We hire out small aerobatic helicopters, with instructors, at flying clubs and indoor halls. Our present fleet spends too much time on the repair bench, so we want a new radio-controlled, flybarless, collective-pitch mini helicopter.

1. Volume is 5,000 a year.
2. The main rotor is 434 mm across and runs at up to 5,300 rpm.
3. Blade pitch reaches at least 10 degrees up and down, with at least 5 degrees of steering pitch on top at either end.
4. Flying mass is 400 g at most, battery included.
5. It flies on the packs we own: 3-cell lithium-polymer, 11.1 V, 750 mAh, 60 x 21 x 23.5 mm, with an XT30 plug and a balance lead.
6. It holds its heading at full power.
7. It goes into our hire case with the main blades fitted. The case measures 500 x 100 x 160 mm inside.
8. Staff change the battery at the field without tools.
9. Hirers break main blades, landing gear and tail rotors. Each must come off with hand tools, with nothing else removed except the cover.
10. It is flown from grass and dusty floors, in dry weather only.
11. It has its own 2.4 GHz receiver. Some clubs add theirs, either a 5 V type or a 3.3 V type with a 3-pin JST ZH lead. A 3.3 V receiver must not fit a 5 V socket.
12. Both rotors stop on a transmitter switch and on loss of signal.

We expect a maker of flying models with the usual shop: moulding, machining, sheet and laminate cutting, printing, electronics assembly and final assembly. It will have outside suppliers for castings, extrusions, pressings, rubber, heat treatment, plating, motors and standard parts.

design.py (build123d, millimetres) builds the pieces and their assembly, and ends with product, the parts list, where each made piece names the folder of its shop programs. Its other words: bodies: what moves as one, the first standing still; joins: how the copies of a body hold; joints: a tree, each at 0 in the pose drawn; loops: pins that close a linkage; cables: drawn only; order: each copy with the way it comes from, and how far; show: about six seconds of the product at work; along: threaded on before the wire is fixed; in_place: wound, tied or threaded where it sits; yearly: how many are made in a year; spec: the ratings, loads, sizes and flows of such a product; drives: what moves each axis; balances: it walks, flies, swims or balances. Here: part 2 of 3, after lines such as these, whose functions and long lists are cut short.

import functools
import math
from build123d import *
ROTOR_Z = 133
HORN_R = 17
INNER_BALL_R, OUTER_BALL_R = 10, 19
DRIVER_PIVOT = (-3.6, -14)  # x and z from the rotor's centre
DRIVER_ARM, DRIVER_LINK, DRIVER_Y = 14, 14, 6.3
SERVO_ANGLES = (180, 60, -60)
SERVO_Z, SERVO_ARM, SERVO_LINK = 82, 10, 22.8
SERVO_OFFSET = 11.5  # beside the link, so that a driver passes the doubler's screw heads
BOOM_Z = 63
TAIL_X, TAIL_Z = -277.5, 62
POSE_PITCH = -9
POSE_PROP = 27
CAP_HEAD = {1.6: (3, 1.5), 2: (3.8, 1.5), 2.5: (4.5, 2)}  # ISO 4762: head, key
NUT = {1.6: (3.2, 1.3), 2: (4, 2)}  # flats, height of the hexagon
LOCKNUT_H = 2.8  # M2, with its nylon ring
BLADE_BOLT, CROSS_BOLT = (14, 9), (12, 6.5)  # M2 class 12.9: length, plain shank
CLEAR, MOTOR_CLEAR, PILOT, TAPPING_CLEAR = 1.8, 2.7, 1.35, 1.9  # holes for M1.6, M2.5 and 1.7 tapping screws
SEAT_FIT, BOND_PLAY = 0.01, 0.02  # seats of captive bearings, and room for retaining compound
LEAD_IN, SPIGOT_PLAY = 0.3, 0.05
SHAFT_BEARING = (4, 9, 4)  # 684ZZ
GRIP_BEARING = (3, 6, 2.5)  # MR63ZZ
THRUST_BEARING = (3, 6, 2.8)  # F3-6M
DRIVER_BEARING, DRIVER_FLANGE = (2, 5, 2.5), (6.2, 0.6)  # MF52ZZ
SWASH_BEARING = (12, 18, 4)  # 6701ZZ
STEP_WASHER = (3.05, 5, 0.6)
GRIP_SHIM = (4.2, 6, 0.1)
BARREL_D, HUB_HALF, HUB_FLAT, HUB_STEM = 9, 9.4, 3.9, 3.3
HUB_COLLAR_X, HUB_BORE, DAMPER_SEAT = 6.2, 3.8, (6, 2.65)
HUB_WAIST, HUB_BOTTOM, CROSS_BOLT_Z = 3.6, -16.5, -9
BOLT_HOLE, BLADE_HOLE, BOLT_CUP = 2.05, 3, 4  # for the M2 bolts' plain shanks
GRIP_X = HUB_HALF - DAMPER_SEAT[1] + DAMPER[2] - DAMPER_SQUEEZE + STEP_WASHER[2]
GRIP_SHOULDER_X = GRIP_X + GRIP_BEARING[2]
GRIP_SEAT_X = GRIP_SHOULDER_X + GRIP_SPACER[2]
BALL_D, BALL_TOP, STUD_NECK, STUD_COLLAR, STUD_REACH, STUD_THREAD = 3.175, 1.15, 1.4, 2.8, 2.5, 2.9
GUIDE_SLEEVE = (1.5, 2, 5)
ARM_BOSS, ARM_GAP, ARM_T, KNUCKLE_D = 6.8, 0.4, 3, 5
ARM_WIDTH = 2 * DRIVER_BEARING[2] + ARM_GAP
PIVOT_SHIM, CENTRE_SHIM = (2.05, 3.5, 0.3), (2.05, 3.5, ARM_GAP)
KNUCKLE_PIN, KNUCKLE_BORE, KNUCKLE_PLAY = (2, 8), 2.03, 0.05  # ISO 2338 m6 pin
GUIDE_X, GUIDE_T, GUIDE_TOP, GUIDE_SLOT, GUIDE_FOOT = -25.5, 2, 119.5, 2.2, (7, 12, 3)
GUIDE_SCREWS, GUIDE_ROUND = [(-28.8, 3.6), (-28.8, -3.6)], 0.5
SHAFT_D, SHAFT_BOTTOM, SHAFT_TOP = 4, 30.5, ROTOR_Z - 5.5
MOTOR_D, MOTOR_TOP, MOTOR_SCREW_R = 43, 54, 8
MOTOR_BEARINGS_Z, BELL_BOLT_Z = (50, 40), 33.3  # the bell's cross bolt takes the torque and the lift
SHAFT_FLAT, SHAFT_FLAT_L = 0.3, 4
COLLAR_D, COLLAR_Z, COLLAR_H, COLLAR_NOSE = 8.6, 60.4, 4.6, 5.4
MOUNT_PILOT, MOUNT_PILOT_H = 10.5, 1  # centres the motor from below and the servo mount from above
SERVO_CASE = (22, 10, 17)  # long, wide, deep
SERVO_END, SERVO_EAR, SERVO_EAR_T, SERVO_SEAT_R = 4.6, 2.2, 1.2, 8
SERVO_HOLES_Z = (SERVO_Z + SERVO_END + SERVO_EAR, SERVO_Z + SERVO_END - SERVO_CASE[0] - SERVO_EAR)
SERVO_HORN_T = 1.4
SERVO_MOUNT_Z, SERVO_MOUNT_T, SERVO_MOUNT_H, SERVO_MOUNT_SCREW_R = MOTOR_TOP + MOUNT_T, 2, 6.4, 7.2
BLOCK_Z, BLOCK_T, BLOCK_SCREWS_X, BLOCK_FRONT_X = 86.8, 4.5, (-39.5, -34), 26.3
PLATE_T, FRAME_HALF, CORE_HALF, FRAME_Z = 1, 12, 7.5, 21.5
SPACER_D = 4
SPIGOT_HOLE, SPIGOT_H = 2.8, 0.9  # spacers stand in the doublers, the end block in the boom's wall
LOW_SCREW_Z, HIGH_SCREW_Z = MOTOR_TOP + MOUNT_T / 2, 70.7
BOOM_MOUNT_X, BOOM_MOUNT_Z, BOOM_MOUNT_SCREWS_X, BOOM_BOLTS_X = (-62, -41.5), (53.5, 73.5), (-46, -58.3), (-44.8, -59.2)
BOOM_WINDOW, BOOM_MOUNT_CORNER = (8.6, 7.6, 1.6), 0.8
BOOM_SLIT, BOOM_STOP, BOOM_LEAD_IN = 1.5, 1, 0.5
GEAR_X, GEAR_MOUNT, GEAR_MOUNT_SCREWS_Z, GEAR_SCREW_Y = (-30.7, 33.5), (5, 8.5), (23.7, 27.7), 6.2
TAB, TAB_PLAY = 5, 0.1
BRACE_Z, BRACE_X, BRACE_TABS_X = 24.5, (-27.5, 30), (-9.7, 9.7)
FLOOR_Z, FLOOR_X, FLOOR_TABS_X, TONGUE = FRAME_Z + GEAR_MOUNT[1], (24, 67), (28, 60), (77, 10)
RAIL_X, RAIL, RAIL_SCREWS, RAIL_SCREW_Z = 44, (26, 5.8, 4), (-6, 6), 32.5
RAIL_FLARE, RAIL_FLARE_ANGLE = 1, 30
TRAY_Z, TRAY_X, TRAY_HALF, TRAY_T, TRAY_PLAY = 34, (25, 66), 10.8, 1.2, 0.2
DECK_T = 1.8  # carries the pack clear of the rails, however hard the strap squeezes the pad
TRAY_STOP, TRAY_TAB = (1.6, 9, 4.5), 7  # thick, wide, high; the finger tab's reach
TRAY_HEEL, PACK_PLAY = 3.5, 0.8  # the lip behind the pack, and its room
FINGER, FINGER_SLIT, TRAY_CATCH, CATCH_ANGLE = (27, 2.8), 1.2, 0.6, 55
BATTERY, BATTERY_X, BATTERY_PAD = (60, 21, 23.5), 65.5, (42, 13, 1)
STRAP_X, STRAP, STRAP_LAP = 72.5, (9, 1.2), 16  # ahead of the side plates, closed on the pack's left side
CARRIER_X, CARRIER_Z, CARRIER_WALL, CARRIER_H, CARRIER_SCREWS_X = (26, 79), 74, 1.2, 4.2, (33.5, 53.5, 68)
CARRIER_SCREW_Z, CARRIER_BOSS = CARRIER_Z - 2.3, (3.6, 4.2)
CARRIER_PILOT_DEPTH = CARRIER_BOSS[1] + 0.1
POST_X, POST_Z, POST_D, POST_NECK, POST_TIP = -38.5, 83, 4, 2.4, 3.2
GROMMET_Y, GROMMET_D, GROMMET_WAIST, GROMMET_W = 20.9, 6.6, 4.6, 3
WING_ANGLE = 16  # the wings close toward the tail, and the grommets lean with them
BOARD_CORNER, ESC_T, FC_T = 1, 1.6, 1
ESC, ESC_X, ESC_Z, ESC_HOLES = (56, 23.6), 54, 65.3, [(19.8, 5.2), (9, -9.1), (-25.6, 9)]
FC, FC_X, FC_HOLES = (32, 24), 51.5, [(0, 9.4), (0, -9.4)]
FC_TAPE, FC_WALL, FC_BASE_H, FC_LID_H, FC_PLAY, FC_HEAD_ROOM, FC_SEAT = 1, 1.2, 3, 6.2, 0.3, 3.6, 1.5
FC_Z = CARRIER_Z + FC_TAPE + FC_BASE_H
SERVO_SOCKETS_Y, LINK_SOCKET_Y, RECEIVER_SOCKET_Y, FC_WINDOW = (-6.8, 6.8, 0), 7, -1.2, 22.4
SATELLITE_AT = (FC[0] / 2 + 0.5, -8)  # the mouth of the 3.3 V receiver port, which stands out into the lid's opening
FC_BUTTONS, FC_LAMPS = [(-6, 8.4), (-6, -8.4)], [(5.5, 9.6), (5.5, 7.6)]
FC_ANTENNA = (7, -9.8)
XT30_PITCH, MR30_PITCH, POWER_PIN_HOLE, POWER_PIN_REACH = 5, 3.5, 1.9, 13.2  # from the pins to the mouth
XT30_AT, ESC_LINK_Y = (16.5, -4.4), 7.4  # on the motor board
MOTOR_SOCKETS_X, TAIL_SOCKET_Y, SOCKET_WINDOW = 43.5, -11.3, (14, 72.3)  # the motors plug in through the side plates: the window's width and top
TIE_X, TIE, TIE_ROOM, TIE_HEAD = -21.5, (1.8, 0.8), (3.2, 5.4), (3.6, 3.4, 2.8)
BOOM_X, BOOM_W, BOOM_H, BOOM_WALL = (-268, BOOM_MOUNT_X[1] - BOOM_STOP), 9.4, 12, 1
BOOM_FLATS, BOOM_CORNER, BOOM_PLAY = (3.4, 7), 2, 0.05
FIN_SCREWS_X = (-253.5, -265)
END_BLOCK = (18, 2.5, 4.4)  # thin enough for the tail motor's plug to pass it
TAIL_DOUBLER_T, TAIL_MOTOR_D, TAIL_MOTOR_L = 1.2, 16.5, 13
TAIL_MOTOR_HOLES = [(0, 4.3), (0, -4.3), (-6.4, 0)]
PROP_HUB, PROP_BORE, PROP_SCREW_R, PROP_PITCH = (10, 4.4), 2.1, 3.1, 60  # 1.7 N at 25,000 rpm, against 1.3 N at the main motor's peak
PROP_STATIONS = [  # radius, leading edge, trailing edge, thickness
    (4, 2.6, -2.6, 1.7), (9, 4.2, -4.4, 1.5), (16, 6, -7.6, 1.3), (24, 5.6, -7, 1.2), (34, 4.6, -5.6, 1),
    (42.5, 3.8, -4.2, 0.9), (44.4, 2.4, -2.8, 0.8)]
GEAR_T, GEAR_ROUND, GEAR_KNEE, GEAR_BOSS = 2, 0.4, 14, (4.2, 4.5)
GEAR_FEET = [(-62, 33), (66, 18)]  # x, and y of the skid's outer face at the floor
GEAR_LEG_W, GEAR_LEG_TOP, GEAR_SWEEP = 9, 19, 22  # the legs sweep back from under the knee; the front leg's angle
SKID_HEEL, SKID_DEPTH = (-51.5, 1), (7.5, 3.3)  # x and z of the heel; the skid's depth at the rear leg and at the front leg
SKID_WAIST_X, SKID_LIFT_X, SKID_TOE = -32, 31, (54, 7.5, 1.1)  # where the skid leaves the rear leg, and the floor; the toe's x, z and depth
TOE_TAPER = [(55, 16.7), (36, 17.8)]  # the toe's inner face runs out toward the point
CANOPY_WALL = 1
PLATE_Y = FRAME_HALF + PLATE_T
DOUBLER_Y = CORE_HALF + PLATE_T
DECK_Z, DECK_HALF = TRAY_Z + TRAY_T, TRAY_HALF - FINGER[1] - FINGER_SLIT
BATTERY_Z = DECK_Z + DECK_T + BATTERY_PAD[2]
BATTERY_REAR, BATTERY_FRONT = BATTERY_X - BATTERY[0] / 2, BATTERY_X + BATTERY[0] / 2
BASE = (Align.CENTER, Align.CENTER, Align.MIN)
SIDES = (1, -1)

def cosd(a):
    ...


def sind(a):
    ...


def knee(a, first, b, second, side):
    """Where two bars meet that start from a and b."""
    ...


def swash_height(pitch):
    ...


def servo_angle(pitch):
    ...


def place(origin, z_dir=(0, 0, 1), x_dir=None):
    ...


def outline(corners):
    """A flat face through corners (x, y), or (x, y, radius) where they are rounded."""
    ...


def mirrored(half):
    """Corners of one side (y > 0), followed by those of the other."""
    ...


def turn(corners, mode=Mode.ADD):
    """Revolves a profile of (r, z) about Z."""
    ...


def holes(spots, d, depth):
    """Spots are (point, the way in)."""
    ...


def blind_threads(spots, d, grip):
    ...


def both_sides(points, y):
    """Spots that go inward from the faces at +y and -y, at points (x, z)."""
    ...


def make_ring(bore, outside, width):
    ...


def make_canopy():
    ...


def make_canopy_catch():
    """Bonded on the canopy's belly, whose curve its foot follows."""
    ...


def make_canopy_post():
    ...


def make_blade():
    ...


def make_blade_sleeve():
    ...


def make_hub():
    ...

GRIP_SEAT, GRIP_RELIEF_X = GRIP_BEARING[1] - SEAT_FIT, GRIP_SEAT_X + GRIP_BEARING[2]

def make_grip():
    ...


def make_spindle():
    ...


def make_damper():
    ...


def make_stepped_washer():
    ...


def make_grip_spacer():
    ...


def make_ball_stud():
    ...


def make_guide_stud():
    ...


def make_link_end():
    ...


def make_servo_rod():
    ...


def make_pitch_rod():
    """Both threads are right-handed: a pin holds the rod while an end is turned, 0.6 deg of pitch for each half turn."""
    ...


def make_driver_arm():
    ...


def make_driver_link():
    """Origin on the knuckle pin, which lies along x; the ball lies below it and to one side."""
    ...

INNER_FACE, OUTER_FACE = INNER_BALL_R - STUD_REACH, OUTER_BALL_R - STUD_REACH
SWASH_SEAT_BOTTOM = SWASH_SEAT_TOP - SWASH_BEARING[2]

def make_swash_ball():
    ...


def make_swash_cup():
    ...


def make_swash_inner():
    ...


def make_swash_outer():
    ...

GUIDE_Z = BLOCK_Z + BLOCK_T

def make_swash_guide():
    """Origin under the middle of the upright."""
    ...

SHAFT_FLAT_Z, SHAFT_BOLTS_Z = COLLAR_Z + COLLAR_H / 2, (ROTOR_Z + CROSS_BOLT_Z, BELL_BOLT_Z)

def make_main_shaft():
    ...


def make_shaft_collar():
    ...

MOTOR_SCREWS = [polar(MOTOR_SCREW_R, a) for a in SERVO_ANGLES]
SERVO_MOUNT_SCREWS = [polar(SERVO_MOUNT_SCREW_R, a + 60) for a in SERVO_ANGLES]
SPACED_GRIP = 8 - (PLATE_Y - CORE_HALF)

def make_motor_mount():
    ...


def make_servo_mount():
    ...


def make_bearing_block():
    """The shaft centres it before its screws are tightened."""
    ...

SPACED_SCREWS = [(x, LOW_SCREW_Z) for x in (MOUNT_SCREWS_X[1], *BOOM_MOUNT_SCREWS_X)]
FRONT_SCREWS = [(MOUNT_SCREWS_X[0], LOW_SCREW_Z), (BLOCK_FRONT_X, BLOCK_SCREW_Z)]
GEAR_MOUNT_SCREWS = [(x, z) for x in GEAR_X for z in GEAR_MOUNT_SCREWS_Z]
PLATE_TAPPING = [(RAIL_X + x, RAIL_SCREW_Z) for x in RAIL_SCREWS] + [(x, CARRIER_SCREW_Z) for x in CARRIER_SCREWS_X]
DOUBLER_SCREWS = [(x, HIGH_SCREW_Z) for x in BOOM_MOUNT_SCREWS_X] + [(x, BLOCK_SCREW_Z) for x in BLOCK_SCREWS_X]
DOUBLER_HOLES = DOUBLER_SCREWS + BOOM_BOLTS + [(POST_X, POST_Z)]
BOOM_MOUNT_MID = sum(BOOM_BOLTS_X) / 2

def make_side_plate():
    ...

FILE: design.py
def make_rear_doubler():
    rear, low = BOOM_MOUNT_X[0], BOOM_MOUNT_Z[0]
    with BuildPart() as plate:
        with BuildSketch():
            add(outline([(rear, low, 2.5), (-24.7, low + 0.2, 2), (-24.7, 62, 4), (-29, 74, 10), (-29, GUIDE_Z, 2), (-42, GUIDE_Z, 2), (-47, 83, 8), (rear, 77, 5)]))
            with Locations((BOOM_MOUNT_MID, BOOM_Z)):
                RectangleRounded(*BOOM_WINDOW, mode=Mode.SUBTRACT)
            add(outline([(-40, 60.5, 1.6), (-29, 60.5, 1.6), (-34, 78, 1.6), (-40, 78, 1.6)]), mode=Mode.SUBTRACT)
            with Locations(*DOUBLER_HOLES):
                Circle(CLEAR / 2, mode=Mode.SUBTRACT)
            with Locations(*SPACED_SCREWS):
                Circle(SPIGOT_HOLE / 2, mode=Mode.SUBTRACT)
        extrude(amount=PLATE_T)
    return plate.part


def make_frame_spacer():
    spigot, long = (SPIGOT_HOLE - SPIGOT_PLAY) / 2, FRAME_HALF - DOUBLER_Y
    with BuildPart() as spacer:
        turn([(0, -SPIGOT_H), (spigot - LEAD_IN, -SPIGOT_H), (spigot, LEAD_IN - SPIGOT_H), (spigot, 0), (SPACER_D / 2, 0), (SPACER_D / 2, long), (0, long)])
        Hole(CLEAR / 2)
    return spacer.part


def tabbed_edge(tabs):
    """Corners along the left edge of a plate that lies between the side plates, front to rear, with a relief beside each tab."""
    y, half = FRAME_HALF, TAB / 2
    return [c for x in sorted(tabs, reverse=True) for c in (
        (x + half + 1.2, y), (x + half + 1.2, y - 0.7, 0.55), (x + half, y - 0.7, 0.55), (x + half, PLATE_Y),
        (x - half, PLATE_Y), (x - half, y - 0.7, 0.55), (x - half - 1.2, y - 0.7, 0.55), (x - half - 1.2, y))]


def lattice(x, half_x, half_y):
    """Four windows round a cross of bars."""
    bar = 1.6
    return [outline([(x + s * bar, 0, 0.8), (x + s * half_x, half_y - bar, 0.8), (x + s * half_x, bar - half_y, 0.8)]) for s in SIDES] + \
           [outline([(x, s * bar, 0.8), (x + half_x - bar, s * half_y, 0.8), (x + bar - half_x, s * half_y, 0.8)]) for s in SIDES]


def make_middle_brace():
    rear, front = BRACE_X
    with BuildPart() as plate:
        with BuildSketch():
            add(outline(mirrored([(front, FRAME_HALF, 1), *tabbed_edge(BRACE_TABS_X), (rear, FRAME_HALF, 1)])))
            for s in SIDES:
                add(lattice((rear + front) / 2 + s * 13.5, 12.2, 9), mode=Mode.SUBTRACT)
        extrude(amount=PLATE_T)
    return plate.part


def make_battery_floor():
    (rear, front), (tip, tongue) = FLOOR_X, TONGUE
    with BuildPart() as plate:
        with BuildSketch():
            add(outline(mirrored([(tip, tongue / 2 - 1, 1), (tip - 2, tongue / 2), (front + 2, tongue / 2, 1.5), (front, FRAME_HALF, 1), *tabbed_edge(FLOOR_TABS_X), (rear, FRAME_HALF)])))
            add(lattice(50, 12, 7), mode=Mode.SUBTRACT)
        extrude(amount=PLATE_T)
    return plate.part


def make_battery_rail():
    """Lies on the side plate's inner face, origin in the middle of its lower edge. The groove is flared at both ends, so that one piece suits both sides."""
    long, high, thick = RAIL
    floor, half = FLOOR_Z + PLATE_T, (TRAY_T + TRAY_PLAY) / 2
    mouth = [(long / 2, half + RAIL_FLARE), (long / 2 - RAIL_FLARE / math.tan(math.radians(RAIL_FLARE_ANGLE)), half)]
    with BuildPart() as rail:
        with BuildSketch():
            with Locations((0, high / 2)):
                RectangleRounded(long, high, 0.3)
            with Locations(*[(x, RAIL_SCREW_Z - floor) for x in RAIL_SCREWS]):
                Circle(PILOT / 2, mode=Mode.SUBTRACT)
        extrude(amount=thick)
        with BuildSketch(Plane.XY.offset(FRAME_HALF - TRAY_HALF - TRAY_PLAY)):
            with Locations((0, TRAY_Z - floor + half)):
                add(outline(mirrored(mouth + [(-x, y) for x, y in reversed(mouth)])))
        extrude(amount=thick, mode=Mode.SUBTRACT)
    return rail.part


STOP_TOP = TRAY_T + DECK_T + TRAY_STOP[2]
TRAY_NOSE = [(BATTERY_FRONT + TRAY_STOP[0] - 0.1, TRAY_T, 1.4), (BATTERY_FRONT + TRAY_STOP[0] + 0.1, STOP_TOP - TRAY_STOP[0], 0.6)]  # its underside


def make_battery_tray():
    """Two sprung fingers click behind the rails and let go at about 17 N; the shoulders stop on the rails' front ends.
    The deck turns up behind the pack and in front of it, where it ends in a tab for finger and thumb."""
    (rear, front), y = TRAY_X, TRAY_HALF
    click, stop, tip = RAIL_X - RAIL[0] / 2, RAIL_X + RAIL[0] / 2, BATTERY_FRONT + TRAY_TAB
    rise, root, inner, leg = TRAY_PLAY + TRAY_CATCH, rear + FINGER[0], y - FINGER[1], DECK_HALF - TRAY_T
    crest, heel = click - rise * cosd(CATCH_ANGLE) / sind(CATCH_ANGLE), BATTERY_REAR - PACK_PLAY
    end, deck = heel - TRAY_STOP[0], TRAY_T + DECK_T
    runner = outline([(front, leg, 0.5), (front, DECK_HALF + 0.6, 0.5), (stop + 2.4, y + 1, 1), (stop, y + 1), (stop, y), (click, y, 0.5), (crest, y + rise), (crest - 1, y + rise),
                      (rear, y - 0.8, 0.5), (rear, inner, 0.5), (root, inner, 0.55), (root, DECK_HALF, 0.55), (end, DECK_HALF), (end, leg)])
    side = [(end, TRAY_T), *TRAY_NOSE, (tip, STOP_TOP - TRAY_STOP[0]), (tip, STOP_TOP + 0.6), (tip - 1.2, STOP_TOP + 0.6, 0.5), (tip - 1.8, STOP_TOP, 0.5),
            (BATTERY_FRONT + 0.1, STOP_TOP, 1.4), (BATTERY_FRONT, deck, 0.5), (heel, deck, 0.5), (heel - 0.1, deck + TRAY_HEEL, 0.5), (end, deck + TRAY_HEEL, 0.5)]
    plan = mirrored([(tip, TRAY_STOP[1] / 2, 1.5), (BATTERY_FRONT - 3, TRAY_STOP[1] / 2), (BATTERY_FRONT - 9, DECK_HALF), (end, DECK_HALF)])
    with BuildPart() as tray:
        extrude(Plane.XZ * outline(side), DECK_HALF, both=True)
        extrude(Plane.XY.offset(TRAY_T) * outline(plan), STOP_TOP, taper=0.6, mode=Mode.INTERSECT)
        extrude([runner, runner.mirror(Plane.XZ)], TRAY_T, dir=(0, 0, 1))
    return tray.part


CARRIER_PILOTS = both_sides([(x, CARRIER_SCREW_Z - CARRIER_Z) for x in CARRIER_SCREWS_X], FRAME_HALF)


def make_electronics_carrier():
    """Origin in its top face, over the main shaft's axis."""
    (rear, front), wall = CARRIER_X, CARRIER_WALL
    drop = CARRIER_Z - ESC_Z - ESC_T
    with BuildPart() as carrier:
        with BuildSketch():
            with Locations(((rear + front) / 2, 0)):
                RectangleRounded(front - rear, 2 * FRAME_HALF, 0.6)
        extrude(amount=-wall)
        with BuildSketch():
            with Locations(*[(sum(CARRIER_SCREWS_X[1:]) / 2, s * (FRAME_HALF - wall / 2)) for s in SIDES]):
                Rectangle(CARRIER_SCREWS_X[2] - CARRIER_SCREWS_X[1], wall)
            with Locations(*[(x, s * (FRAME_HALF - CARRIER_BOSS[1] / 2)) for x in CARRIER_SCREWS_X for s in SIDES]):
                Rectangle(*CARRIER_BOSS)
        extrude(amount=-CARRIER_H, taper=0.6)
        roots = carrier.edges().filter_by_position(Axis.Z, -wall - 0.01, -wall + 0.01).filter_by_position(Axis.X, rear + 1, front - 1)
        fillet(roots.filter_by_position(Axis.Y, wall / 2 - FRAME_HALF, FRAME_HALF - wall / 2), wall / 3)
        with Locations(*[(ESC_X + x, y, -drop) for x, y in ESC_HOLES]):
            Cone(1.8, 1.95, drop - wall / 2, align=BASE)
        holes([((ESC_X + x, y, -drop), (0, 0, 1)) for x, y in ESC_HOLES], PILOT, 5)
        holes(CARRIER_PILOTS, PILOT, CARRIER_PILOT_DEPTH)
    return carrier.part


GEAR_MOUNT_SIDE_THREADS = both_sides([(0, z - FRAME_Z) for z in GEAR_MOUNT_SCREWS_Z], FRAME_HALF)
GEAR_MOUNT_THREADS = [((0, s * GEAR_SCREW_Y, 0), (0, 0, 1)) for s in SIDES]


def make_gear_mount():
    thick, high = GEAR_MOUNT
    half = [(FRAME_HALF, 0), (FRAME_HALF, high), (FRAME_HALF - 4.4, high), (3.6, 5.4, 1.6), (3.6, 2.4, 1.6)]
    with BuildPart() as mount:
        extrude(Plane.YZ * outline(half + [(-c[0], *c[1:]) for c in reversed(half)]), thick / 2, both=True)
        blind_threads(GEAR_MOUNT_SIDE_THREADS, 1.6, 3 - PLATE_T)
        blind_threads(GEAR_MOUNT_THREADS, 1.6, 8 - GEAR_BOSS[1])
    return mount.part


def gear_arch(depth, drop=2):
    """All that lies under the landing gear's outer face, or under a face that far inside it, down to drop below the floor."""
    sections = []
    for x, foot in GEAR_FEET:
        slope = math.degrees(math.atan2(FRAME_Z, foot - GEAR_KNEE))
        top = (GEAR_KNEE - depth * math.tan(math.radians(slope / 2)), FRAME_Z - depth, 4 - depth)
        low = (foot - depth / sind(slope) + drop * cosd(slope) / sind(slope), -drop)
        sections.append(Plane.YZ.offset(x) * outline([low, top, (-top[0], *top[1:]), (-low[0], low[1])]))
    return Solid.make_loft([s.outer_wire() for s in sections], ruled=True)


def toe_taper():
    """The room between the toes."""
    with BuildPart() as room:
        with BuildSketch():
            add(outline(mirrored(TOE_TAPER)))
        extrude(amount=SKID_TOE[1] + 2, taper=1)
    return room.part


def make_landing_gear():
    """Origin on the floor under the main shaft. Each skid tapers forward, past a leg of even width, into an upturned point."""
    (rear, front), half, over = GEAR_X, GEAR_LEG_W / 2, FRAME_Z + 1
    (heel_x, heel_z), (toe_x, toe_z, toe), ankle = SKID_HEEL, SKID_TOE, SKID_DEPTH[1]
    foot = front - (GEAR_LEG_TOP - ankle) * math.tan(math.radians(GEAR_SWEEP))
    with BuildPart() as gear:
        add(gear_arch(0))
        add(gear_arch(GEAR_T, 3), mode=Mode.SUBTRACT)
        with BuildSketch(Plane.XZ):
            add(outline([(rear - half, over), (rear - half, GEAR_LEG_TOP, 2), (heel_x, heel_z + 0.6, 0.8), (heel_x + heel_z, 0, 0.8), (SKID_LIFT_X, 0, 30),
                         (toe_x, toe_z - toe, 0.45), (toe_x, toe_z, 0.45), (foot + half, ankle, 0.8), (front + half, GEAR_LEG_TOP, 2), (front + half, over),
                         (front - half, over), (front - half, GEAR_LEG_TOP, 2), (foot - half, ankle, 0.8),
                         (SKID_WAIST_X, SKID_DEPTH[0], 0.8), (rear + half, GEAR_LEG_TOP, 2), (rear + half, over)]))
        extrude(amount=GEAR_FEET[0][1], both=True, mode=Mode.INTERSECT)
        skin = gear_arch(0).shells()[0]
        on_skin = lambda point: skin.distance_to(point) < 0.01
        walls = [face for face in gear.faces() if abs(face.normal_at().Y) < 1e-4 and not on_skin(face.center())]
        fillet([e for wall in walls for e in wall.edges() if on_skin(e @ 0.1) and on_skin(e @ 0.5)], GEAR_ROUND)
        add(toe_taper(), mode=Mode.SUBTRACT)
        with Locations(*[(x, s * GEAR_SCREW_Y, FRAME_Z - GEAR_BOSS[1]) for x in GEAR_X for s in SIDES]):
            Cone(GEAR_BOSS[0] / 2 - 0.1, GEAR_BOSS[0] / 2, GEAR_BOSS[1] - 1, align=BASE)
            Cylinder(CLEAR / 2, GEAR_BOSS[1], align=BASE, mode=Mode.SUBTRACT)
    return gear.part


# ---- Tail

def boom_section(grow=0):
    """The boom's eight facets, or an outline that far outside them."""
    x, y = BOOM_FLATS[0] / 2, BOOM_FLATS[1] / 2
    slant = math.degrees(math.atan2(BOOM_H / 2 - y, BOOM_W / 2 - x))
    top = (x + grow * math.tan(math.radians(slant / 2)), BOOM_H / 2 + grow, BOOM_CORNER + grow)
    side = (BOOM_W / 2 + grow, y + grow * math.tan(math.radians(45 - slant / 2)), BOOM_CORNER + grow)
    return outline(mirrored([side, top, (-top[0], *top[1:]), (-side[0], *side[1:])]))


BOOM_HOLES = [((x, BOOM_W / 2, 0), (0, -1, 0)) for x in BOOM_BOLTS_X]
BOOM_FIN_HOLES = [((x, BOOM_W / 2, 0), (0, -1, 0)) for x in FIN_SCREWS_X]


def make_tail_boom():
    """Origin on its own axis, over the main shaft's."""
    with BuildPart() as boom:
        with BuildSketch(Plane.YZ.offset(BOOM_X[0])):
            add(boom_section())
            add(boom_section(-BOOM_WALL), mode=Mode.SUBTRACT)
        extrude(amount=BOOM_X[1] - BOOM_X[0])
        holes(BOOM_HOLES, CLEAR, BOOM_W)
        holes(BOOM_FIN_HOLES, SPIGOT_HOLE, BOOM_W / 2)
    return boom.part


BOOM_MOUNT_ENDS = [x - BOOM_MOUNT_MID for x in BOOM_MOUNT_X]
BOOM_MOUNT_LOW_THREADS = both_sides([(x - BOOM_MOUNT_MID, LOW_SCREW_Z - BOOM_Z) for x in BOOM_MOUNT_SCREWS_X], CORE_HALF)
BOOM_MOUNT_HIGH_THREADS = both_sides([(x - BOOM_MOUNT_MID, HIGH_SCREW_Z - BOOM_Z) for x in BOOM_MOUNT_SCREWS_X], CORE_HALF)
BOOM_MOUNT_BOLTS = [((x - BOOM_MOUNT_MID, -CORE_HALF, 0), (0, 1, 0)) for x in BOOM_BOLTS_X]


def boom_mount_section():
    low, high = (z - BOOM_Z for z in BOOM_MOUNT_Z)
    return outline([(s * CORE_HALF, z, BOOM_MOUNT_CORNER) for s, z in ((1, low), (1, high), (-1, high), (-1, low))])


def make_boom_mount():
    """Slit below, so that the two bolts draw it shut on the boom, which stops on a lip at the front."""
    rear, front = BOOM_MOUNT_ENDS
    with BuildPart() as mount:
        with BuildSketch(Plane.YZ.offset(rear)):
            add(boom_mount_section())
            SlotOverall(BOOM_H, BOOM_W - 2 * BOOM_WALL, rotation=90, mode=Mode.SUBTRACT)
            Rectangle(BOOM_SLIT, BOOM_H, align=(Align.CENTER, Align.MAX), mode=Mode.SUBTRACT)
        extrude(amount=front - rear)
        extrude(Plane.YZ.offset(rear) * boom_section(BOOM_PLAY), front - rear - BOOM_STOP, mode=Mode.SUBTRACT)
        extrude(Plane.YZ.offset(rear) * boom_section(BOOM_PLAY + BOOM_LEAD_IN), BOOM_LEAD_IN, taper=45, mode=Mode.SUBTRACT)
        with BuildSketch(Plane.XZ):
            RectangleRounded(*BOOM_WINDOW)
        extrude(amount=CORE_HALF, both=True, mode=Mode.SUBTRACT)
        holes(BOOM_MOUNT_BOLTS, CLEAR, CORE_HALF)
        holes(BOOM_MOUNT_BOLTS, 1.6, 2 * CORE_HALF)
        blind_threads(BOOM_MOUNT_LOW_THREADS, 1.6, SPACED_GRIP)
        blind_threads(BOOM_MOUNT_HIGH_THREADS, 1.6, 4 - PLATE_T)
    return mount.part


END_BLOCK_X = BOOM_X[0] + END_BLOCK[0] / 2
END_BLOCK_THREADS = [((x - END_BLOCK_X, END_BLOCK[1] / 2 + SPIGOT_H, 0), (0, -1, 0)) for x in FIN_SCREWS_X]


def make_boom_end_block():
    with BuildPart() as block:
        Box(*END_BLOCK)
        with Locations(*[place(*spot) for spot in END_BLOCK_THREADS]):
            Cylinder((SPIGOT_HOLE - SPIGOT_PLAY) / 2, SPIGOT_H, align=BASE)
        chamfer(block.edges().group_by(Axis.Y)[-1], LEAD_IN)
        holes(END_BLOCK_THREADS, 1.6, END_BLOCK[1] + SPIGOT_H)
    return block.part


TAIL_HOLES = [(x - TAIL_X, BOOM_Z - TAIL_Z) for x in FIN_SCREWS_X] + TAIL_MOTOR_HOLES


def tail_plate_holes():
    with BuildSketch() as cut:
        with Locations(*TAIL_HOLES):
            Circle(CLEAR / 2)
        Circle(2.4)
        with Locations((3, 0)):
            SlotCenterToCenter(3, 2.4)
    return cut.sketch


def make_tail_fin():
    """Origin on the tail rotor's axis."""
    with BuildPart() as fin:
        with BuildSketch() as sketch:
            with BuildLine():
                ThreePointArc((30, 1), (17.5, 12), (-2.6, 18))
                ThreePointArc((-2.6, 18), (-3.5, 17.6), (-3.2, 16.6))
                ThreePointArc((-3.2, 16.6), (3.4, 12.9), (8, 6.4))
                Polyline((8, 6.4), (-0.5, 7), (-9, 1.8), (-9, -1.8), (-0.5, -7), (9.5, -6.4))
                ThreePointArc((9.5, -6.4), (3.4, -23), (-11.6, -48))
                ThreePointArc((-11.6, -48), (-10.6, -50.6), (-7, -49.6))
                ThreePointArc((-7, -49.6), (14.6, -25.6), (30, 1))
            make_face()
            fillet([v for v in sketch.vertices() if -10 < v.Y < 10], 1.2)
            add(outline([(21, -6.4, 1.4), (13.6, -6.2, 1.4), (3.7, -30, 0.8), (5.3, -31.6, 0.8), (13, -19.6, 30)]), mode=Mode.SUBTRACT)
            add(outline([(19, 6.4, 0.8), (13.6, 6.2, 0.8), (6.6, 12.8, 0.55), (7.4, 13.8, 0.55)]), mode=Mode.SUBTRACT)
            add(tail_plate_holes(), mode=Mode.SUBTRACT)
        extrude(amount=PLATE_T)
    return fin.part


def make_tail_doubler():
    with BuildPart() as doubler:
        with BuildSketch():
            add(outline([(27, 5, 2.9), (12, 5, 6), (-0.5, 7, 3), (-9, 1.8, 2), (-9, -1.8, 2), (-0.5, -7, 3), (12.5, -1, 2), (27, -1, 2.9)]))
            add(tail_plate_holes(), mode=Mode.SUBTRACT)
        extrude(amount=TAIL_DOUBLER_T)
    return doubler.part


def prop_slope(r):
    """Rise of the blade's chord for each mm across it. The leading edge lies toward the motor, so the tail is pushed to the left."""
    return -min(PROP_PITCH / (2 * math.pi * r), 0.4)


def prop_section(r, lead, trail, thick):
    at = lambda y, up: Vector(r, y, PROP_HUB[1] / 2 + y * prop_slope(r) + up)
    edge, crown = 0.25, 0.6 * lead + 0.4 * trail
    faces = [Edge.make_three_point_arc(at(lead, s * edge), at(crown, s * thick / 2), at(trail, s * edge)) for s in SIDES]
    return Face(Wire([*faces, *(Edge.make_line(at(y, edge), at(y, -edge)) for y in (lead, trail))]))


def make_tail_propeller():
    with BuildPart() as prop:
        blade = loft([prop_section(*station) for station in PROP_STATIONS], ruled=True)
        add(blade.rotate(Axis.Z, 180))
        Cylinder(PROP_HUB[0] / 2, PROP_HUB[1], align=BASE)
        Hole(PROP_BORE / 2)
        with Locations(*[(0, s * PROP_SCREW_R) for s in SIDES]):
            Hole(CLEAR / 2)
    return prop.part


# ---- Electronics

def make_board(size, thick, mounting, power_pins=()):
    with BuildPart() as board:
        with BuildSketch():
            RectangleRounded(*size, BOARD_CORNER)
            with Locations(*mounting):
                Circle(TAPPING_CLEAR / 2, mode=Mode.SUBTRACT)
            for pin in power_pins:
                with Locations(pin):
                    Circle(POWER_PIN_HOLE / 2, mode=Mode.SUBTRACT)
        extrude(amount=thick)
    return board.part


def make_motor_board():
    battery = [(XT30_AT[0], XT30_AT[1] + s * XT30_PITCH / 2) for s in SIDES]
    motor = [(MOTOR_SOCKETS_X - ESC_X + k * MR30_PITCH, ESC[1] / 2 - POWER_PIN_REACH) for k in (-1, 0, 1)]
    return make_board(ESC, ESC_T, ESC_HOLES, battery + motor)


def make_flight_board():
    return make_board(FC, FC_T, FC_HOLES)


FC_CASE = tuple(size + 2 * (FC_PLAY + FC_WALL) for size in FC)


def case_outside(height):
    with BuildPart() as block:
        with BuildSketch(Plane.XY.offset(height)):
            RectangleRounded(*FC_CASE, 2)
        extrude(amount=-height, taper=1)
    return block.part


def case_shell(height):
    """A tray that is open toward +z."""
    with BuildPart() as shell:
        add(case_outside(height))
        with BuildSketch(Plane.XY.offset(height)):
            RectangleRounded(FC_CASE[0] - 2 * FC_WALL, FC_CASE[1] - 2 * FC_WALL, 2 - FC_WALL)
        extrude(amount=FC_WALL - height, taper=1, mode=Mode.SUBTRACT)
        fillet(shell.edges().filter_by_position(Axis.Z, FC_WALL - 0.01, FC_WALL + 0.01), FC_WALL / 3)
    return shell.part


def make_flight_case():
    with BuildPart() as case:
        add(case_shell(FC_BASE_H))
        with Locations(*[(x, y, FC_WALL / 2) for x, y in FC_HOLES]):
            Cylinder(2.7, FC_BASE_H - FC_WALL / 2, align=BASE)
        with Locations(*[(u * (FC[0] / 2 - 0.3), v * (FC[1] / 2 - 0.3), FC_WALL / 2) for u in SIDES for v in SIDES]):
            Box(1.8, 1.8, FC_BASE_H - FC_WALL / 2, align=BASE)
        spots = [((x, y, 0), (0, 0, 1)) for x, y in FC_HOLES]
        holes(spots, FC_HEAD_ROOM, FC_BASE_H - FC_SEAT)
        holes(spots, TAPPING_CLEAR, FC_BASE_H)
    return case.part


def make_flight_lid():
    """Lies upside down: the board's y is its -y."""
    with BuildPart() as lid:
        add(case_shell(FC_LID_H))
        with Locations(*[(x, y, FC_WALL / 2) for x, y in FC_HOLES]):
            Cone(1.8, 1.7, FC_LID_H - FC_T - FC_WALL / 2, align=BASE)
        holes([((x, y, FC_LID_H), (0, 0, -1)) for x, y in FC_HOLES], PILOT, FC_LID_H - 0.8)
        for s in SIDES:  # the sockets' openings
            window = outline([(FC_WINDOW / 2, FC_WALL), (FC_WINDOW / 2 + 0.2, FC_LID_H), (-FC_WINDOW / 2 - 0.2, FC_LID_H), (-FC_WINDOW / 2, FC_WALL)])
            extrude(Plane.YZ.offset(s * FC_CASE[0] / 2) * window, 2, both=True, mode=Mode.SUBTRACT)
        holes([((x, -y, 0), (0, 0, 1)) for x, y in FC_BUTTONS], 2, FC_WALL)  # bind and set-up are pressed with a pin, with the canopy off
        holes([((x, -y, 0), (0, 0, 1)) for x, y in FC_LAMPS + [FC_ANTENNA]], 1.2, FC_WALL)
    return lid.part

# ---- Bought parts

def make_cap_screw(d, length):
    head, key = CAP_HEAD[d]
    with BuildPart() as screw:
        turn([(0, -length), (0.38 * d, -length), (d / 2, 0.12 * d - length), (d / 2, 0), (head / 2, 0), (head / 2, 0.9 * d), (head / 2 - 0.08 * d, d), (0, d)])
        with BuildSketch(Plane.XY.offset(d)):
            RegularPolygon(key / 2, 6, major_radius=False)
        extrude(amount=-0.55 * d, mode=Mode.SUBTRACT)
    return screw.part


def make_tapping_screw(length):
    with BuildPart() as screw:
        turn([(0, -length), (0.15, -length), (0.85, 1.36 - length), (0.85, 0), (1.6, 0), (1.6, 0.82), (1.1, 1.41), (0, 1.41)])
        with Locations((0, 0, 1.41)):
            Box(1.7, 0.4, 1.5, mode=Mode.SUBTRACT)
            Box(0.4, 1.7, 1.5, mode=Mode.SUBTRACT)
    return screw.part


def make_set_screw(length):
    with BuildPart() as screw:
        turn([(0, -length), (1.15, -length), (1.5, 0.36 - length), (1.5, 0), (0, 0)])
        with BuildSketch():
            RegularPolygon(0.75, 6, major_radius=False)
        extrude(amount=-1, mode=Mode.SUBTRACT)
    return screw.part


def make_nut(d, locking=False):
    flats, high = NUT[d]
    with BuildPart() as nut:
        with BuildSketch():
            RegularPolygon(flats / 2, 6, major_radius=False)
        extrude(amount=high)
        if locking:
            with Locations((0, 0, high)):
                Cone(1.9, 1.6, LOCKNUT_H - high, align=BASE)
        Hole(d / 2)
    return nut.part


def make_inner_ring(bore, outside, width):
    return make_ring(bore, bore + 0.32 * (outside - bore), width)


def make_outer_ring(bore, outside, width, flange=None):
    """With the balls and both shields."""
    shield, lip, r = bore / 2 + 0.16 * (outside - bore) + 0.03, outside / 2 - 0.14 * (outside - bore), outside / 2
    with BuildPart() as ring:
        turn([(shield, 0.2), (lip, 0.2), (lip, 0), (r, 0), (r, width), (lip, width), (lip, width - 0.2), (shield, width - 0.2)])
        if flange:
            turn([(lip, 0), (flange[0] / 2, 0), (flange[0] / 2, flange[1]), (lip, flange[1])])
    return ring.part


def make_thrust_race():
    return make_ring(THRUST_BEARING[0], THRUST_BEARING[1] - 0.2, 0.8)


def make_thrust_cage():
    """The race with the larger bore, the balls and their cage."""
    bore, outside, width = THRUST_BEARING
    with BuildPart() as cage:
        Cylinder(outside / 2, 0.8, align=BASE)
        with Locations((0, 0, width / 2)):
            Cylinder(outside / 2 - 0.15, 0.5)
            Torus((bore + outside) / 4 + 0.05, (width - 1.6) / 2 + 0.02)
        Hole(bore / 2 + 0.1)
    return cage.part


def make_slit_sleeve():
    with BuildPart() as sleeve:
        add(make_ring(*GUIDE_SLEEVE))
        Box(GUIDE_SLEEVE[1], 0.2, GUIDE_SLEEVE[2], align=(Align.MIN, Align.CENTER, Align.MIN), mode=Mode.SUBTRACT)
    return sleeve.part


def make_dowel():
    with BuildPart() as pin:
        Cylinder(KNUCKLE_PIN[0] / 2, KNUCKLE_PIN[1], align=BASE)
        chamfer(pin.edges().filter_by(GeomType.CIRCLE), 0.35, 0.1, reference=pin.faces().filter_by(GeomType.CYLINDER)[0])
    return pin.part


def vents(z, length, height, count):
    with PolarLocations(MOTOR_D / 2, count, 30) as ring:
        spots = ring.locations
    for spot in spots:
        extrude(spot * Pos(0, 0, z) * Plane.YZ.location * outline(mirrored([(length / 2, height / 2, height / 2), (-length / 2, height / 2, height / 2)])), 6, both=True, mode=Mode.SUBTRACT)


def make_main_stator():
    """Origin in the mounting face; it hangs below."""
    r, seat, spigot = MOTOR_D / 2, (SHAFT_BEARING[1] - SEAT_FIT) / 2, (MOUNT_PILOT - SPIGOT_PLAY) / 2
    low = MOTOR_BEARINGS_Z[1] - MOTOR_TOP
    with BuildPart() as stator:
        turn([(seat, MOUNT_PILOT_H - LEAD_IN), (seat + LEAD_IN, MOUNT_PILOT_H), (spigot, MOUNT_PILOT_H), (spigot, 0), (r - 2.8, 0), (r, -3.6), (r, -4.6), (r - 1.2, -4.6), (r - 3.6, -1.4), (11, -1.4), (11, -4), (6, -4), (6, low), (seat, low),
              (seat, low + 4), (seat - 0.6, low + 4), (seat - 0.6, -4), (seat, -4)])
        vents(-2.3, 11, 2.6, 6)
        holes([((x, y, 0), (0, 0, -1)) for x, y in MOTOR_SCREWS], 2.5, 3.8)
    return stator.part


def make_main_winding():
    """Eighteen wound teeth."""
    with BuildPart() as winding:
        Cylinder(11.5, 6)
        with PolarLocations(14.6, 18):
            Box(6.6, 3.6, 8.4)
        with PolarLocations(18.3, 18):
            Box(1, 5.4, 6)
        Hole(6)
    return winding.part


def make_main_bell():
    """With its magnets. Origin in the stator's mounting face."""
    r, low, seat = MOTOR_D / 2, SHAFT_BOTTOM - MOTOR_TOP, MOTOR_BEARINGS_Z[1] - MOTOR_TOP
    with BuildPart() as bell:
        turn([(2, low), (4.6, low), (4.6, -18), (r - 0.8, -18), (r - 0.2, -17.4), (r - 0.2, -13), (r, -13), (r, -5), (r - 2.2, -5), (r - 2.2, -12.6), (r - 1.4, -12.6),
              (r - 1.4, -16.8), (4.6, -16.8), (2.7, seat - 0.6), (2.7, seat), (2, seat)])
        vents(-15.2, 13, 2.6, 6)
        with PolarLocations(12.5, 6):
            Cylinder(4.4, 40, mode=Mode.SUBTRACT)
        with Locations(*[(s * (HUB_WAIST + 1), 0, low) for s in SIDES]):  # flats for the cross bolt's head and nut
            Box(2, 8, -18 - low, align=BASE, mode=Mode.SUBTRACT)
        holes([((HUB_WAIST, 0, BELL_BOLT_Z - MOTOR_TOP), (-1, 0, 0))], BOLT_HOLE, 2 * HUB_WAIST)
    return bell.part


def make_tail_stator():
    """Origin in the mounting face."""
    r = TAIL_MOTOR_D / 2
    with BuildPart() as stator:
        turn([(1.05, 0), (r - 0.3, 0), (r - 0.3, 2.6), (2.6, 2.6), (2.6, 4), (1.05, 4)])
        with Locations((0, 0, 3.4)):
            Cylinder(2.8, 7.4, align=BASE)
            with PolarLocations(4.5, 9):
                Box(4, 1.9, 7.4, align=BASE)
        Hole(1.05)
        holes([((x, y, 0), (0, 0, 1)) for x, y in TAIL_MOTOR_HOLES], 1.6, 2.6)
    return stator.part


def make_tail_bell():
    r, top = TAIL_MOTOR_D / 2, TAIL_MOTOR_L
    with BuildPart() as bell:
        turn([(0, -1.4), (1.6, -1.4), (1.6, -0.1), (1, -0.1), (1, top - 2.1), (r - 1.4, top - 2.1), (r - 1.4, 3), (r, 3), (r, top - 1.2), (r - 1.2, top), (1, top), (1, top + 3), (0, top + 3)])
        with PolarLocations(5.6, 6):
            with Locations((0, 0, top)):
                Cylinder(1.1, 5, mode=Mode.SUBTRACT)
        holes([((0, s * PROP_SCREW_R, top), (0, 0, -1)) for s in SIDES], 1.6, 2.1)
    return bell.part


SERVO_FRONT = 5
SERVO_HORN_Z = OUTER_FACE - SERVO_SEAT_R - SERVO_HORN_T


def make_servo_case():
    """Origin on the output axis, in the ears' seating face; x is up."""
    long, wide, deep = SERVO_CASE
    mid = SERVO_END - long / 2
    with BuildPart() as case:
        with BuildSketch(Plane.XY.offset(SERVO_FRONT)):
            with Locations((mid, 0)):
                RectangleRounded(long, wide, 0.8)
        extrude(amount=-deep)
        with BuildSketch():
            with Locations((mid, 0)):
                RectangleRounded(long + 2 * SERVO_EAR + 3.6, wide - 2, 1)
            with Locations(*[(z - SERVO_Z, 0) for z in SERVO_HOLES_Z]):
                Circle(CLEAR / 2, mode=Mode.SUBTRACT)
        extrude(amount=SERVO_EAR_T)
        with BuildSketch(Plane.XY.offset(SERVO_FRONT)):
            Circle(3.6)
            with Locations((-4.4, 0)):
                Circle(2.2)
        extrude(amount=1.2)
        holes([((0, 0, SERVO_FRONT + 1.2), (0, 0, -1))], 3.2, 4)
        holes([((0, 0, SERVO_FRONT - 0.4), (0, 0, -1))], 5.2, 2.4)
    return case.part


def make_servo_horn():
    """With the output shaft and its gear."""
    with BuildPart() as horn:
        with BuildSketch(Plane.XY.offset(SERVO_HORN_Z)):
            Circle(2.8)
            add(outline(mirrored([(0, 2.4), (SERVO_ARM + 1.9, 1.8, 1.75)])))
            with Locations((SERVO_ARM, 0)):
                Circle(0.85, mode=Mode.SUBTRACT)
        extrude(amount=SERVO_HORN_T)
        top = SERVO_HORN_Z + SERVO_HORN_T
        turn([(0, 2.25), (2.55, 2.25), (2.55, 4.55), (1.57, 4.55), (1.57, 6.3), (2.8, 6.3), (2.8, top), (1.7, top), (1.7, top + 0.6), (1.2, top + 1), (0, top + 1)])
    return horn.part


def make_block(long, wide, high, corner):
    with BuildPart() as block:
        with BuildSketch(Plane.YZ):
            with Locations((0, high / 2)):
                RectangleRounded(wide, high, corner)
        extrude(amount=long / 2, both=True)
    return block.part


def make_strap():
    """Origin under the tray's deck."""
    (wide, thick), y, low = STRAP, BATTERY[1] / 2, BATTERY_Z - DECK_Z
    half = [(DECK_HALF, 0), (y, low + 0.6, 2), (y, low + BATTERY[2], 2)]
    load = outline(half + [(-c[0], *c[1:]) for c in reversed(half)])
    with BuildPart() as strap:
        with BuildSketch(Plane.YZ):
            offset(load, thick)
            add(load, mode=Mode.SUBTRACT)
            with Locations((y + thick, low + BATTERY[2] / 2)):
                Rectangle(2 * thick, STRAP_LAP)
        extrude(amount=wide / 2, both=True)
    return strap.part


def make_cable_tie():
    (wide, thick), (across, high) = TIE, TIE_ROOM
    with BuildPart() as tie:
        with BuildSketch(Plane.YZ):
            with Locations((0, high / 2)):
                RectangleRounded(across + 2 * thick, high + 2 * thick, 0.3 + thick)
                RectangleRounded(across, high, 0.3, mode=Mode.SUBTRACT)
        extrude(amount=wide / 2, both=True)
        with Locations((0, 0, high)):
            Box(*TIE_HEAD, align=BASE)
    return tie.part


def make_grommet():
    r, waist, half, lip = GROMMET_D / 2, GROMMET_WAIST / 2, GROMMET_W / 2, CANOPY_WALL / 2
    with BuildPart() as grommet:
        turn(mirrored([(POST_NECK / 2, half), (r, half, 0.7), (r, lip), (waist, lip)]))
    return grommet.part


SIGNAL = lambda poles: (5.5, 1.25 * poles + 1.75, 3.5)  # 1.25 mm pitch: deep, wide, high
TAIL_SOCKET, TAIL_PITCH = (6.1, 9.4, 2), 1.5  # Molex Pico-Lock, 3 poles
SATELLITE_SOCKET, SATELLITE_PITCH = (6, 6, 3.7), 1.5  # JST ZH, 3 poles: a 3.3 V receiver's plug enters none of the 5 V sockets
XT30, MR30 = (9.1, 10.2, 5.2), (9.1, 11.8, 5.2)
SIGNAL_GRIP, TAIL_GRIP, POWER_GRIP = 2, 3.5, 6  # how far the plugs stand out
BALANCE_PLUG = (4.1, 7.5, 12.3)  # JST XH, 4 poles


def make_socket(deep, wide, high):
    """Stands on a board, its keyed mouth at x = 0."""
    with BuildPart() as socket:
        Box(deep, wide, high, align=(Align.MAX, Align.CENTER, Align.MIN))
        extrude(Plane.YZ * plug_section(wide, high), -0.65 * deep, mode=Mode.SUBTRACT)
    return socket.part


def make_power_socket(deep, wide, high, poles, pitch):
    """Its pins bend down to the board behind it."""
    with BuildPart() as socket:
        add(make_socket(deep, wide, high))
        pin = [(-deep, 3.4), (-POWER_PIN_REACH - 0.8, 3.4, 2), (-POWER_PIN_REACH - 0.8, 0), (0.8 - POWER_PIN_REACH, 0), (0.8 - POWER_PIN_REACH, 1.8, 0.4), (-deep, 1.8)]
        for k in range(poles):
            extrude(Plane.XZ.offset(pitch * (k - (poles - 1) / 2)) * outline(pin), 0.8, both=True)
    return socket.part


def plug_section(wide, high):
    y = wide / 2 - 0.5
    return outline([(-y, 0.5), (y, 0.5), (y, high - 1.3), (y - 0.8, high - 0.5), (-y, high - 0.5)])


def make_plug(deep, wide, high, out):
    with BuildPart() as plug:
        extrude(Plane.YZ * plug_section(wide + 0.04, high), -0.65 * deep)
        with Locations((0, 0, 0.2)):
            Box(out, wide - 0.2, high - 0.4, align=(Align.MIN, Align.CENTER, Align.MIN))
    return plug.part



UP, DOWN, AHEAD, BEHIND, LEFT, RIGHT = (0, 0, 1), (0, 0, -1), (1, 0, 0), (-1, 0, 0), (0, 1, 0), (0, -1, 0)
SWASH_Z = swash_height(POSE_PITCH)
SWASH = Pos(0, 0, SWASH_Z)
HALVES = [Pos(0, 0, ROTOR_Z) * Rot(0, 0, a) for a in (0, 180)]  # front and rear half of the rotor
GRIPS = [half * Rot(-POSE_PITCH, 0, 0) for half in HALVES]
THIRDS = [Rot(0, 0, a) for a in SERVO_ANGLES]
SERVOS = [third * place((SERVO_SEAT_R, SERVO_OFFSET, SERVO_Z), AHEAD, UP) for third in THIRDS]
HORNS = [servo * Rot(0, 0, 90 - servo_angle(POSE_PITCH)) for servo in SERVOS]
HORN_BALLS = [horn * Pos(SERVO_ARM, 0, OUTER_BALL_R - SERVO_SEAT_R) for horn in HORNS]
OUTER_BALLS = [SWASH * third * place((OUTER_BALL_R, 0, 0), AHEAD, UP) for third in THIRDS]
PITCH_BALLS, DRIVER_BALLS = ([SWASH * Rot(0, 0, a) * place((INNER_BALL_R, 0, 0), AHEAD, UP) for a in pair] for pair in ((-90, 90), (0, 180)))
GRIP_BALLS = [grip * place((0, -HORN_R, 0), BEHIND, UP) for grip in GRIPS]
KNUCKLE = knee(DRIVER_PIVOT, DRIVER_ARM, (INNER_BALL_R, SWASH_Z - ROTOR_Z), DRIVER_LINK, 1)
ARMS = [half * place((DRIVER_PIVOT[0], DRIVER_Y, DRIVER_PIVOT[1]), LEFT, (KNUCKLE[0] - DRIVER_PIVOT[0], 0, KNUCKLE[1] - DRIVER_PIVOT[1])) for half in HALVES]
FORKS = [half * place((KNUCKLE[0], DRIVER_Y, KNUCKLE[1]), (KNUCKLE[1] + ROTOR_Z - SWASH_Z, 0, INNER_BALL_R - KNUCKLE[0]), LEFT) for half in HALVES]
LINKS = list(zip(HORN_BALLS, OUTER_BALLS)) + list(zip(PITCH_BALLS, GRIP_BALLS))  # lower and upper ball: three servo links, two pitch links
MOTOR = Pos(0, 0, MOTOR_TOP)
TAIL = place((TAIL_X, BOOM_W / 2, TAIL_Z), RIGHT, AHEAD)
PROP = TAIL * Rot(0, 0, POSE_PROP)
FC_SOCKETS = [place((FC_X - FC[0] / 2, y, FC_Z + FC_T), UP, BEHIND) for y in SERVO_SOCKETS_Y]
RECEIVER_PORT = Pos(FC_X + FC[0] / 2, RECEIVER_SOCKET_Y, FC_Z + FC_T)
SATELLITE_PORT = Pos(FC_X + SATELLITE_AT[0], SATELLITE_AT[1], FC_Z + FC_T)
ESC_TOP = ESC_Z + ESC_T
LINK_SOCKETS = [Pos(FC_X + FC[0] / 2, LINK_SOCKET_Y, FC_Z + FC_T), Pos(ESC_X + ESC[0] / 2, ESC_LINK_Y, ESC_TOP)]
TAIL_PLUG = place((MOTOR_SOCKETS_X, TAIL_SOCKET_Y, ESC_TOP), UP, RIGHT)
MOTOR_PLUG = place((MOTOR_SOCKETS_X, ESC[1] / 2, ESC_TOP), UP, LEFT)
BATTERY_PLUG = Pos(ESC_X + XT30_AT[0] + POWER_PIN_REACH, XT30_AT[1], ESC_TOP)
BALANCE_AT = Pos(BATTERY_FRONT + BALANCE_PLUG[0] / 2, 6, BATTERY_Z + 6.5)
TIE_AT = Pos(TIE_X, TIE_ROOM[0] / 2 - CORE_HALF - 0.3, MOTOR_TOP)


def axis_of(spot):
    return tuple(spot.z_axis.direction)


def link_end(ball, other):
    way = (other.position - ball.position).normalized()
    stud = ball.z_axis.direction
    return place(ball.position, stud - way * stud.dot(way), way)


def link_rod(low, high):
    return place((low.position + high.position) / 2, high.position - low.position)


def on_spindle(frames, *places):
    return [frame * place((x, 0, 0), AHEAD) for frame in frames for x in places]


def on_flanks(points, y):
    """Places on the left, then the right side, facing outward, at points (x, z)."""
    return [place((x, s * y, z), (0, s, 0)) for s in SIDES for x, z in points]


def upright(y):
    return place((0, y, 0), RIGHT, AHEAD)


if __name__ == "__main__":
    screw = functools.cache(make_cap_screw)
    tapping = functools.cache(make_tapping_screw)
    side_plate, rear_doubler, frame_spacer, gear_mount, rail = make_side_plate(), make_rear_doubler(), make_frame_spacer(), make_gear_mount(), make_battery_rail()
    post, grommet, grip, blade, blade_sleeve = make_canopy_post(), make_grommet(), make_grip(), make_blade(), make_blade_sleeve()
    stud, end, servo_rod, pitch_rod, cup = make_ball_stud(), make_link_end(), make_servo_rod(), make_pitch_rod(), make_swash_cup()
    arm, fork, dowel, damper, step_washer, grip_spacer = make_driver_arm(), make_driver_link(), make_dowel(), make_damper(), make_stepped_washer(), make_grip_spacer()
    servo_case, servo_horn, set_screw, locknut, nut = make_servo_case(), make_servo_horn(), make_set_screw(2.5), make_nut(2, True), make_nut(1.6)
    thrust_cage, thrust_race = make_thrust_cage(), make_thrust_race()
    ring, inner, outer = functools.cache(make_ring), functools.cache(make_inner_ring), functools.cache(make_outer_ring)
    socket, plug = functools.cache(make_socket), functools.cache(make_plug)
    shaft_bearings = [Pos(0, 0, z) for z in (*MOTOR_BEARINGS_Z, BLOCK_Z)]
    arm_bearings = [a * Rot(flip, 0, 0) * Pos(0, 0, -ARM_WIDTH / 2) for a in ARMS for flip in (0, 180)]
    assembly = Compound(children=[
        *[upright(y) * side_plate for y in (PLATE_Y, -FRAME_HALF)],  # Side plate
        *[upright(y) * rear_doubler for y in (DOUBLER_Y, -CORE_HALF)],  # Rear doubler
        *[p * frame_spacer for p in on_flanks(SPACED_SCREWS, DOUBLER_Y)],  # Frame spacer
        Pos(0, 0, BRACE_Z) * make_middle_brace(),  # Middle brace-1
        Pos(0, 0, FLOOR_Z) * make_battery_floor(),  # Battery floor-1
        *[place((RAIL_X, s * FRAME_HALF, FLOOR_Z + PLATE_T), (0, -s, 0), (s, 0, 0)) * rail for s in SIDES],  # Battery rail
        *[Pos(x, 0, FRAME_Z) * gear_mount for x in GEAR_X],  # Gear mount
        Pos(0, 0, 0) * make_landing_gear(),  # Landing gear-1
        MOTOR * make_motor_mount(),  # Motor mount-1
        Pos(0, 0, SERVO_MOUNT_Z) * make_servo_mount(),  # Servo mount-1
        Pos(0, 0, BLOCK_Z) * make_bearing_block(),  # Bearing block-1
        Pos(GUIDE_X, 0, GUIDE_Z) * make_swash_guide(),  # Swash guide-1
        Pos(BOOM_MOUNT_MID, 0, BOOM_Z) * make_boom_mount(),  # Boom mount-1
        Pos(0, 0, CARRIER_Z) * make_electronics_carrier(),  # Electronics carrier-1
        *[p * post for p in on_flanks([(POST_X, POST_Z)], DOUBLER_Y)],  # Canopy post
        *[place((POST_X, s * GROMMET_Y, POST_Z), (-sind(WING_ANGLE), s * cosd(WING_ANGLE), 0)) * grommet for s in SIDES],  # Grommet
        Pos(0, 0, 0) * make_canopy(),  # Canopy-1
        Pos(0, 0, 0) * make_canopy_catch(),  # Canopy catch-1
        *[p * screw(1.6, 8) for p in on_flanks(SPACED_SCREWS, PLATE_Y)],  # Spacer screw
        *[p * screw(1.6, 4) for p in on_flanks(FRONT_SCREWS, PLATE_Y)],  # Plate screw
        *[p * screw(1.6, 3) for p in on_flanks(GEAR_MOUNT_SCREWS, PLATE_Y)],  # Gear mount screw
        *[p * tapping(5) for p in on_flanks(PLATE_TAPPING, PLATE_Y)],  # Plate tapping screw
        *[p * screw(1.6, 4) for p in on_flanks(DOUBLER_SCREWS, DOUBLER_Y)],  # Doubler screw
        *[p * Rot(180, 0, 0) * screw(1.6, 4) for p in on_flanks([(POST_X, POST_Z)], CORE_HALF)],  # Post screw
        *[place((x, s * GEAR_SCREW_Y, FRAME_Z - GEAR_BOSS[1]), DOWN) * screw(1.6, 8) for x in GEAR_X for s in SIDES],  # Landing gear screw
        *[Pos(x, y, GUIDE_Z + GUIDE_FOOT[2]) * screw(1.6, 6) for x, y in GUIDE_SCREWS],  # Guide screw
        *[Pos(x, y, SERVO_MOUNT_Z + SERVO_MOUNT_T) * screw(1.6, 5) for x, y in SERVO_MOUNT_SCREWS],  # Servo mount screw

        MOTOR * make_main_stator(),  # Main motor stator-1
        MOTOR * Pos(0, 0, -8.6) * make_main_winding(),  # Main motor winding-1
        MOTOR * make_main_bell(),  # Main motor bell-1
        *[Pos(x, y, SERVO_MOUNT_Z) * screw(2.5, 7) for x, y in MOTOR_SCREWS],  # Motor screw
        *[p * outer(*SHAFT_BEARING) for p in shaft_bearings],  # Shaft bearing outer
        *[p * inner(*SHAFT_BEARING) for p in shaft_bearings],  # Shaft bearing inner
        Pos(0, 0, SHAFT_BOTTOM) * make_main_shaft(),  # Main shaft-1
        Pos(0, 0, COLLAR_Z) * make_shaft_collar(),  # Shaft collar-1
        place((SHAFT_FLAT - SHAFT_D / 2 - 2.5, 0, SHAFT_FLAT_Z), BEHIND) * set_screw,  # Set screw-1

        *[p * servo_case for p in SERVOS],  # Servo
        *[p * servo_horn for p in HORNS],  # Servo arm
        *[p * Pos(z - SERVO_Z, 0, SERVO_EAR_T) * screw(1.6, 4) for p in SERVOS for z in SERVO_HOLES_Z],  # Servo screw
        *[p * stud for p in HORN_BALLS + OUTER_BALLS[1:] + PITCH_BALLS + DRIVER_BALLS + GRIP_BALLS],  # Ball stud
        OUTER_BALLS[0] * make_guide_stud(),  # Guide stud-1
        OUTER_BALLS[0] * Pos(0, 0, -GUIDE_X - OUTER_BALL_R - GUIDE_SLEEVE[2] / 2) * make_slit_sleeve(),  # Guide sleeve-1
        *[p * Pos(0, 0, -STUD_REACH - SERVO_HORN_T) * Rot(180, 0, 0) * nut for p in HORN_BALLS],  # Servo arm nut
        *[link_end(*pair) * end for low, high in LINKS for pair in ((low, high), (high, low))],  # Link end
        *[link_rod(*pair) * servo_rod for pair in LINKS[:3]],  # Servo rod
        *[link_rod(*pair) * pitch_rod for pair in LINKS[3:]],  # Pitch rod

        SWASH * make_swash_ball(),  # Swash ball-1
        *[SWASH * Rot(a, 0, 0) * cup for a in (0, 180)],  # Swash cup
        SWASH * make_swash_inner(),  # Swash inner ring-1
        SWASH * make_swash_outer(),  # Swash outer ring-1
        SWASH * Pos(0, 0, SWASH_SEAT_BOTTOM) * outer(*SWASH_BEARING),  # Swash bearing outer-1
        SWASH * Pos(0, 0, SWASH_SEAT_BOTTOM) * inner(*SWASH_BEARING),  # Swash bearing inner-1

        HALVES[0] * make_hub(),  # Hub-1
        *[place((-HUB_WAIST, 0, z), BEHIND) * screw(2, CROSS_BOLT[0]) for z in SHAFT_BOLTS_Z],  # Cross bolt
        *[place((HUB_WAIST, 0, z), AHEAD, LEFT) * locknut for z in SHAFT_BOLTS_Z],  # Cross bolt nut
        *[p * arm for p in ARMS],  # Driver arm
        *[p * outer(*DRIVER_BEARING, DRIVER_FLANGE) for p in arm_bearings],  # Driver bearing outer
        *[p * inner(*DRIVER_BEARING) for p in arm_bearings],  # Driver bearing inner
        *[p * Pos(0, 0, z) * ring(*PIVOT_SHIM) for p in ARMS for z in (-ARM_WIDTH / 2 - PIVOT_SHIM[2], ARM_WIDTH / 2)],  # Pivot shim
        *[p * Pos(0, 0, -ARM_GAP / 2) * ring(*CENTRE_SHIM) for p in ARMS],  # Centre shim
        *[p * Pos(0, 0, ARM_WIDTH / 2 + PIVOT_SHIM[2]) * screw(2, 10) for p in ARMS],  # Pivot screw
        *[p * Pos(DRIVER_ARM, 0, -KNUCKLE_PIN[1] / 2) * dowel for p in ARMS],  # Knuckle pin
        *[p * fork for p in FORKS],  # Driver link
        HALVES[0] * Rot(0, 90, 0) * make_spindle(),  # Spindle-1
        *[p * damper for p in on_spindle(HALVES, HUB_HALF - DAMPER_SEAT[1])],  # Damper
        *[p * step_washer for p in on_spindle(HALVES, GRIP_X - STEP_WASHER[2])],  # Stepped washer
        *[p * outer(*GRIP_BEARING) for p in on_spindle(HALVES, GRIP_X, GRIP_SEAT_X)],  # Grip bearing outer
        *[p * inner(*GRIP_BEARING) for p in on_spindle(HALVES, GRIP_X, GRIP_SEAT_X)],  # Grip bearing inner
        *[p * grip_spacer for p in on_spindle(HALVES, GRIP_SHOULDER_X)],  # Grip spacer
        *[p * ring(*GRIP_SHIM) for p in on_spindle(HALVES, GRIP_RELIEF_X)],  # Grip shim
